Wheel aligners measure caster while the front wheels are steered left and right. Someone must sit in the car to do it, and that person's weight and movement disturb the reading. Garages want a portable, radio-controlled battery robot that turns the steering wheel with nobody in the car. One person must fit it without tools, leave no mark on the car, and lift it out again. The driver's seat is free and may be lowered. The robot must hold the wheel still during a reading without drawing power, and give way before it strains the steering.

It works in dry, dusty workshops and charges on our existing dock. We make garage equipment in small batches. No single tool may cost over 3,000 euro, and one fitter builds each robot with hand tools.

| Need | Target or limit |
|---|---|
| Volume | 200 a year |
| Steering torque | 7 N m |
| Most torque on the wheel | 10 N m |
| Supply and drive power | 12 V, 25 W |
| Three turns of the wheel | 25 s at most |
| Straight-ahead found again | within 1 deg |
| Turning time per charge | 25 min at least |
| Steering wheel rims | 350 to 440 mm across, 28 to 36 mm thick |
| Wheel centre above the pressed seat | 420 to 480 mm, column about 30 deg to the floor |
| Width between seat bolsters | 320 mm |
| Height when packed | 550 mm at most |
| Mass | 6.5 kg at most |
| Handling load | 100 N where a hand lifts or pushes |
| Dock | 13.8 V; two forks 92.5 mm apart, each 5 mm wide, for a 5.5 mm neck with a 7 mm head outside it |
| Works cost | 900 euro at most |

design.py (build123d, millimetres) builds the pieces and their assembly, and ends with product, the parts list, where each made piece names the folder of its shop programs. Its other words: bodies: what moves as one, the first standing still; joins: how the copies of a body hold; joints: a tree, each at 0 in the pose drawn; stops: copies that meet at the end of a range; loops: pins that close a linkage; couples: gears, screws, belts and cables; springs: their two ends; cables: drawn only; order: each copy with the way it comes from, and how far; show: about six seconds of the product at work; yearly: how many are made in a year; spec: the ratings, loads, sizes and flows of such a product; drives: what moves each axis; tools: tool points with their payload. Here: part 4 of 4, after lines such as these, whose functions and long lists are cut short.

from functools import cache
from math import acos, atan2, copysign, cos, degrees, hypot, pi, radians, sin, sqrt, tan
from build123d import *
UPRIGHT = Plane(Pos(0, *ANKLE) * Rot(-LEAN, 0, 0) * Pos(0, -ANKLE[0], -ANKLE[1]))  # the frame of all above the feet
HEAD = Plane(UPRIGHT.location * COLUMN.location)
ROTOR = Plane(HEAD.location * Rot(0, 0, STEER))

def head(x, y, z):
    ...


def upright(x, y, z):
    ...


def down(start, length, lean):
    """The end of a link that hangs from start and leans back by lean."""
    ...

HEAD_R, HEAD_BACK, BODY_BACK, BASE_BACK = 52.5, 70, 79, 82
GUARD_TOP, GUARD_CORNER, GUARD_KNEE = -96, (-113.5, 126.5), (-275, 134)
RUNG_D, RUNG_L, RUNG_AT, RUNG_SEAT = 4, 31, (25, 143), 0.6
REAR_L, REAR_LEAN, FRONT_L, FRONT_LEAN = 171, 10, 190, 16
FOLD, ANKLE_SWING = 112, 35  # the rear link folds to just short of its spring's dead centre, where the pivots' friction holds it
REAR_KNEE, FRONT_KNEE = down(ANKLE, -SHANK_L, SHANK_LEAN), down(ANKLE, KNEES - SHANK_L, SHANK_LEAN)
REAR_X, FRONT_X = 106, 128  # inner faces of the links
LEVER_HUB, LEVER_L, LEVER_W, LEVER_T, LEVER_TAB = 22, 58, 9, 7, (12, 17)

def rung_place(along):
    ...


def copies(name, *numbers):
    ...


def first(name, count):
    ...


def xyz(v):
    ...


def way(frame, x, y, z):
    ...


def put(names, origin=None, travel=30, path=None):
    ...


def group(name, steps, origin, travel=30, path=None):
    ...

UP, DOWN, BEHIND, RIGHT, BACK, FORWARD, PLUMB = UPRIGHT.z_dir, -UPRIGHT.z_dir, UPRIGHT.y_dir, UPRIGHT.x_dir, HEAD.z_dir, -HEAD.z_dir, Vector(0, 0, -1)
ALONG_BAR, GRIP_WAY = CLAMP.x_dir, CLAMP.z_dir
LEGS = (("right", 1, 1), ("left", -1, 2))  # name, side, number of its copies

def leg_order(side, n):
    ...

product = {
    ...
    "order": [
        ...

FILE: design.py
        *group("battery", [put("Battery-1"), put(first("Battery receptacle", 2), -BEHIND, 10),
                           *group("strap", [put("Battery strap-1"), put("Clinch nut M4-6", -RIGHT, 8), put("Clinch nut M4-7", RIGHT, 8), put("Fuse stud-1", DOWN, 15), put("Fuse holder-1", UP, 12), put("Fuse nut-1", UP, 12)], UP, 15)], BEHIND, 110),
        put(first("Strap screw", 2), BEHIND, 10),
        *group("rear cover", [
            put("Rear shell-1"),
            *group("guard", [put("Guard rod-1"), put(first("Guard rung", 2), BACK, 10), put("Guard rod-2", FORWARD, 10),
                             put("Upper guard foot-1", way(HEAD, 0, GUARD_TOP - GUARD_CORNER[0], HEAD_BACK - GUARD_CORNER[1]).normalized(), 8), put("Lower guard foot-1", -BEHIND, 8)], BACK, 20),
            put("Guard washer-1", FORWARD, 8), put("Guard screw-1", FORWARD, 12), put("Guard washer-2", -BEHIND, 8), put("Guard screw-2", -BEHIND, 12),
            put("Stop button-1", BACK, 35), put("Stop nut-1", FORWARD, 32), put("Zero lamp-1", FORWARD, 12), put("Warning label-1", BEHIND, 8)], BACK, 100),
        put(copies("Shell screw", 1, 3, 5), -RIGHT, 15), put(copies("Shell screw", 2, 4, 6), RIGHT, 15),
        put("Knob-1", BACK, 15), put(first("Knob screw", 2), BACK, 15),
        *(step for _, s, n in LEGS for step in leg_order(s, n)),
        put("Key-1", ROTOR.y_dir, 8),
        *group("clamp", [
            put("Bar-1"), put("Nut strip-1", -ALONG_BAR, 260), put("Drive piece-1", BACK, 10), put(first("Bar screw", 2), BACK, 18),
            put("Upper slider-1", ALONG_BAR, 330), put("Lower slider-1", -ALONG_BAR, 330),
            put(["Tapped hook-1", "Plain hook-2"], GRIP_WAY, 20), put(["Tapped hook-2", "Plain hook-1"], -GRIP_WAY, 20), put(copies("Hook screw", 1, 2), -GRIP_WAY, 22), put(copies("Hook screw", 3, 4), GRIP_WAY, 22),
            *group("grip", [put("Clamp pinion-1"), put("Grip-1", GRIP_WAY, 25), put("Grip washer-1", GRIP_WAY, 60), put("Grip screw-1", GRIP_WAY, 70)], GRIP_WAY, 30),
            put("Lock washer-1", -GRIP_WAY, 18), put("Spindle circlip-1", -GRIP_WAY, 15), put("Lock knob-1", -GRIP_WAY, 15), put("Wide washer M4-1", -GRIP_WAY, 8), put("Lock screw-1", -GRIP_WAY, 12),
            put("End cap-1", ALONG_BAR, 30), put("End cap-2", -ALONG_BAR, 30)], FORWARD, 30),
        put("Hub set screw-1", ROTOR.x_dir, 10),
    ],
    "show": [
        {"move": {"lock": 360}, "seconds": 0.3}, {"move": {"clamp": 300}, "seconds": 0.6}, {"move": {"clamp": 0}, "seconds": 0.6}, {"move": {"lock": 0}, "seconds": 0.3},
        {"move": {"steer": 90}, "seconds": 1.5}, {"move": {"steer": -90}, "seconds": 3}, {"move": {"steer": 0}, "seconds": 1.5}, {"light": True, "seconds": 0.3},
        {"move": {"right hip": FOLD, "left hip": FOLD}, "seconds": 0.8}, {"move": {"right hip": 0, "left hip": 0}, "seconds": 0.8},
    ],
    # It stands free only on a level floor, as its feet are short; at work the steering wheel holds it, and at rest the dock.
    "spec": {"grams": 5700, "size": [None, None, 750], "volts": 12, "watts": 25, "loads": [
        {"joint": "steer", "newton_metres": 7},
        {"on": "Push lever-1", "newtons": 100, "way": xyz(way(UPRIGHT, 0, -cos(radians(REAR_LEAN)), -sin(radians(REAR_LEAN)))), "at": xyz(upright(REAR_X, *down(REAR_KNEE, LEVER_L - LEVER_TAB[0] / 2, REAR_LEAN)))},
        {"on": "Guard rung-1", "newtons": 100, "way": xyz(-PLUMB), "at": xyz(head(*rung_place(RUNG_AT[0])))}]},  # a hand on a lever at its stop; the robot snatched up by its guard
}
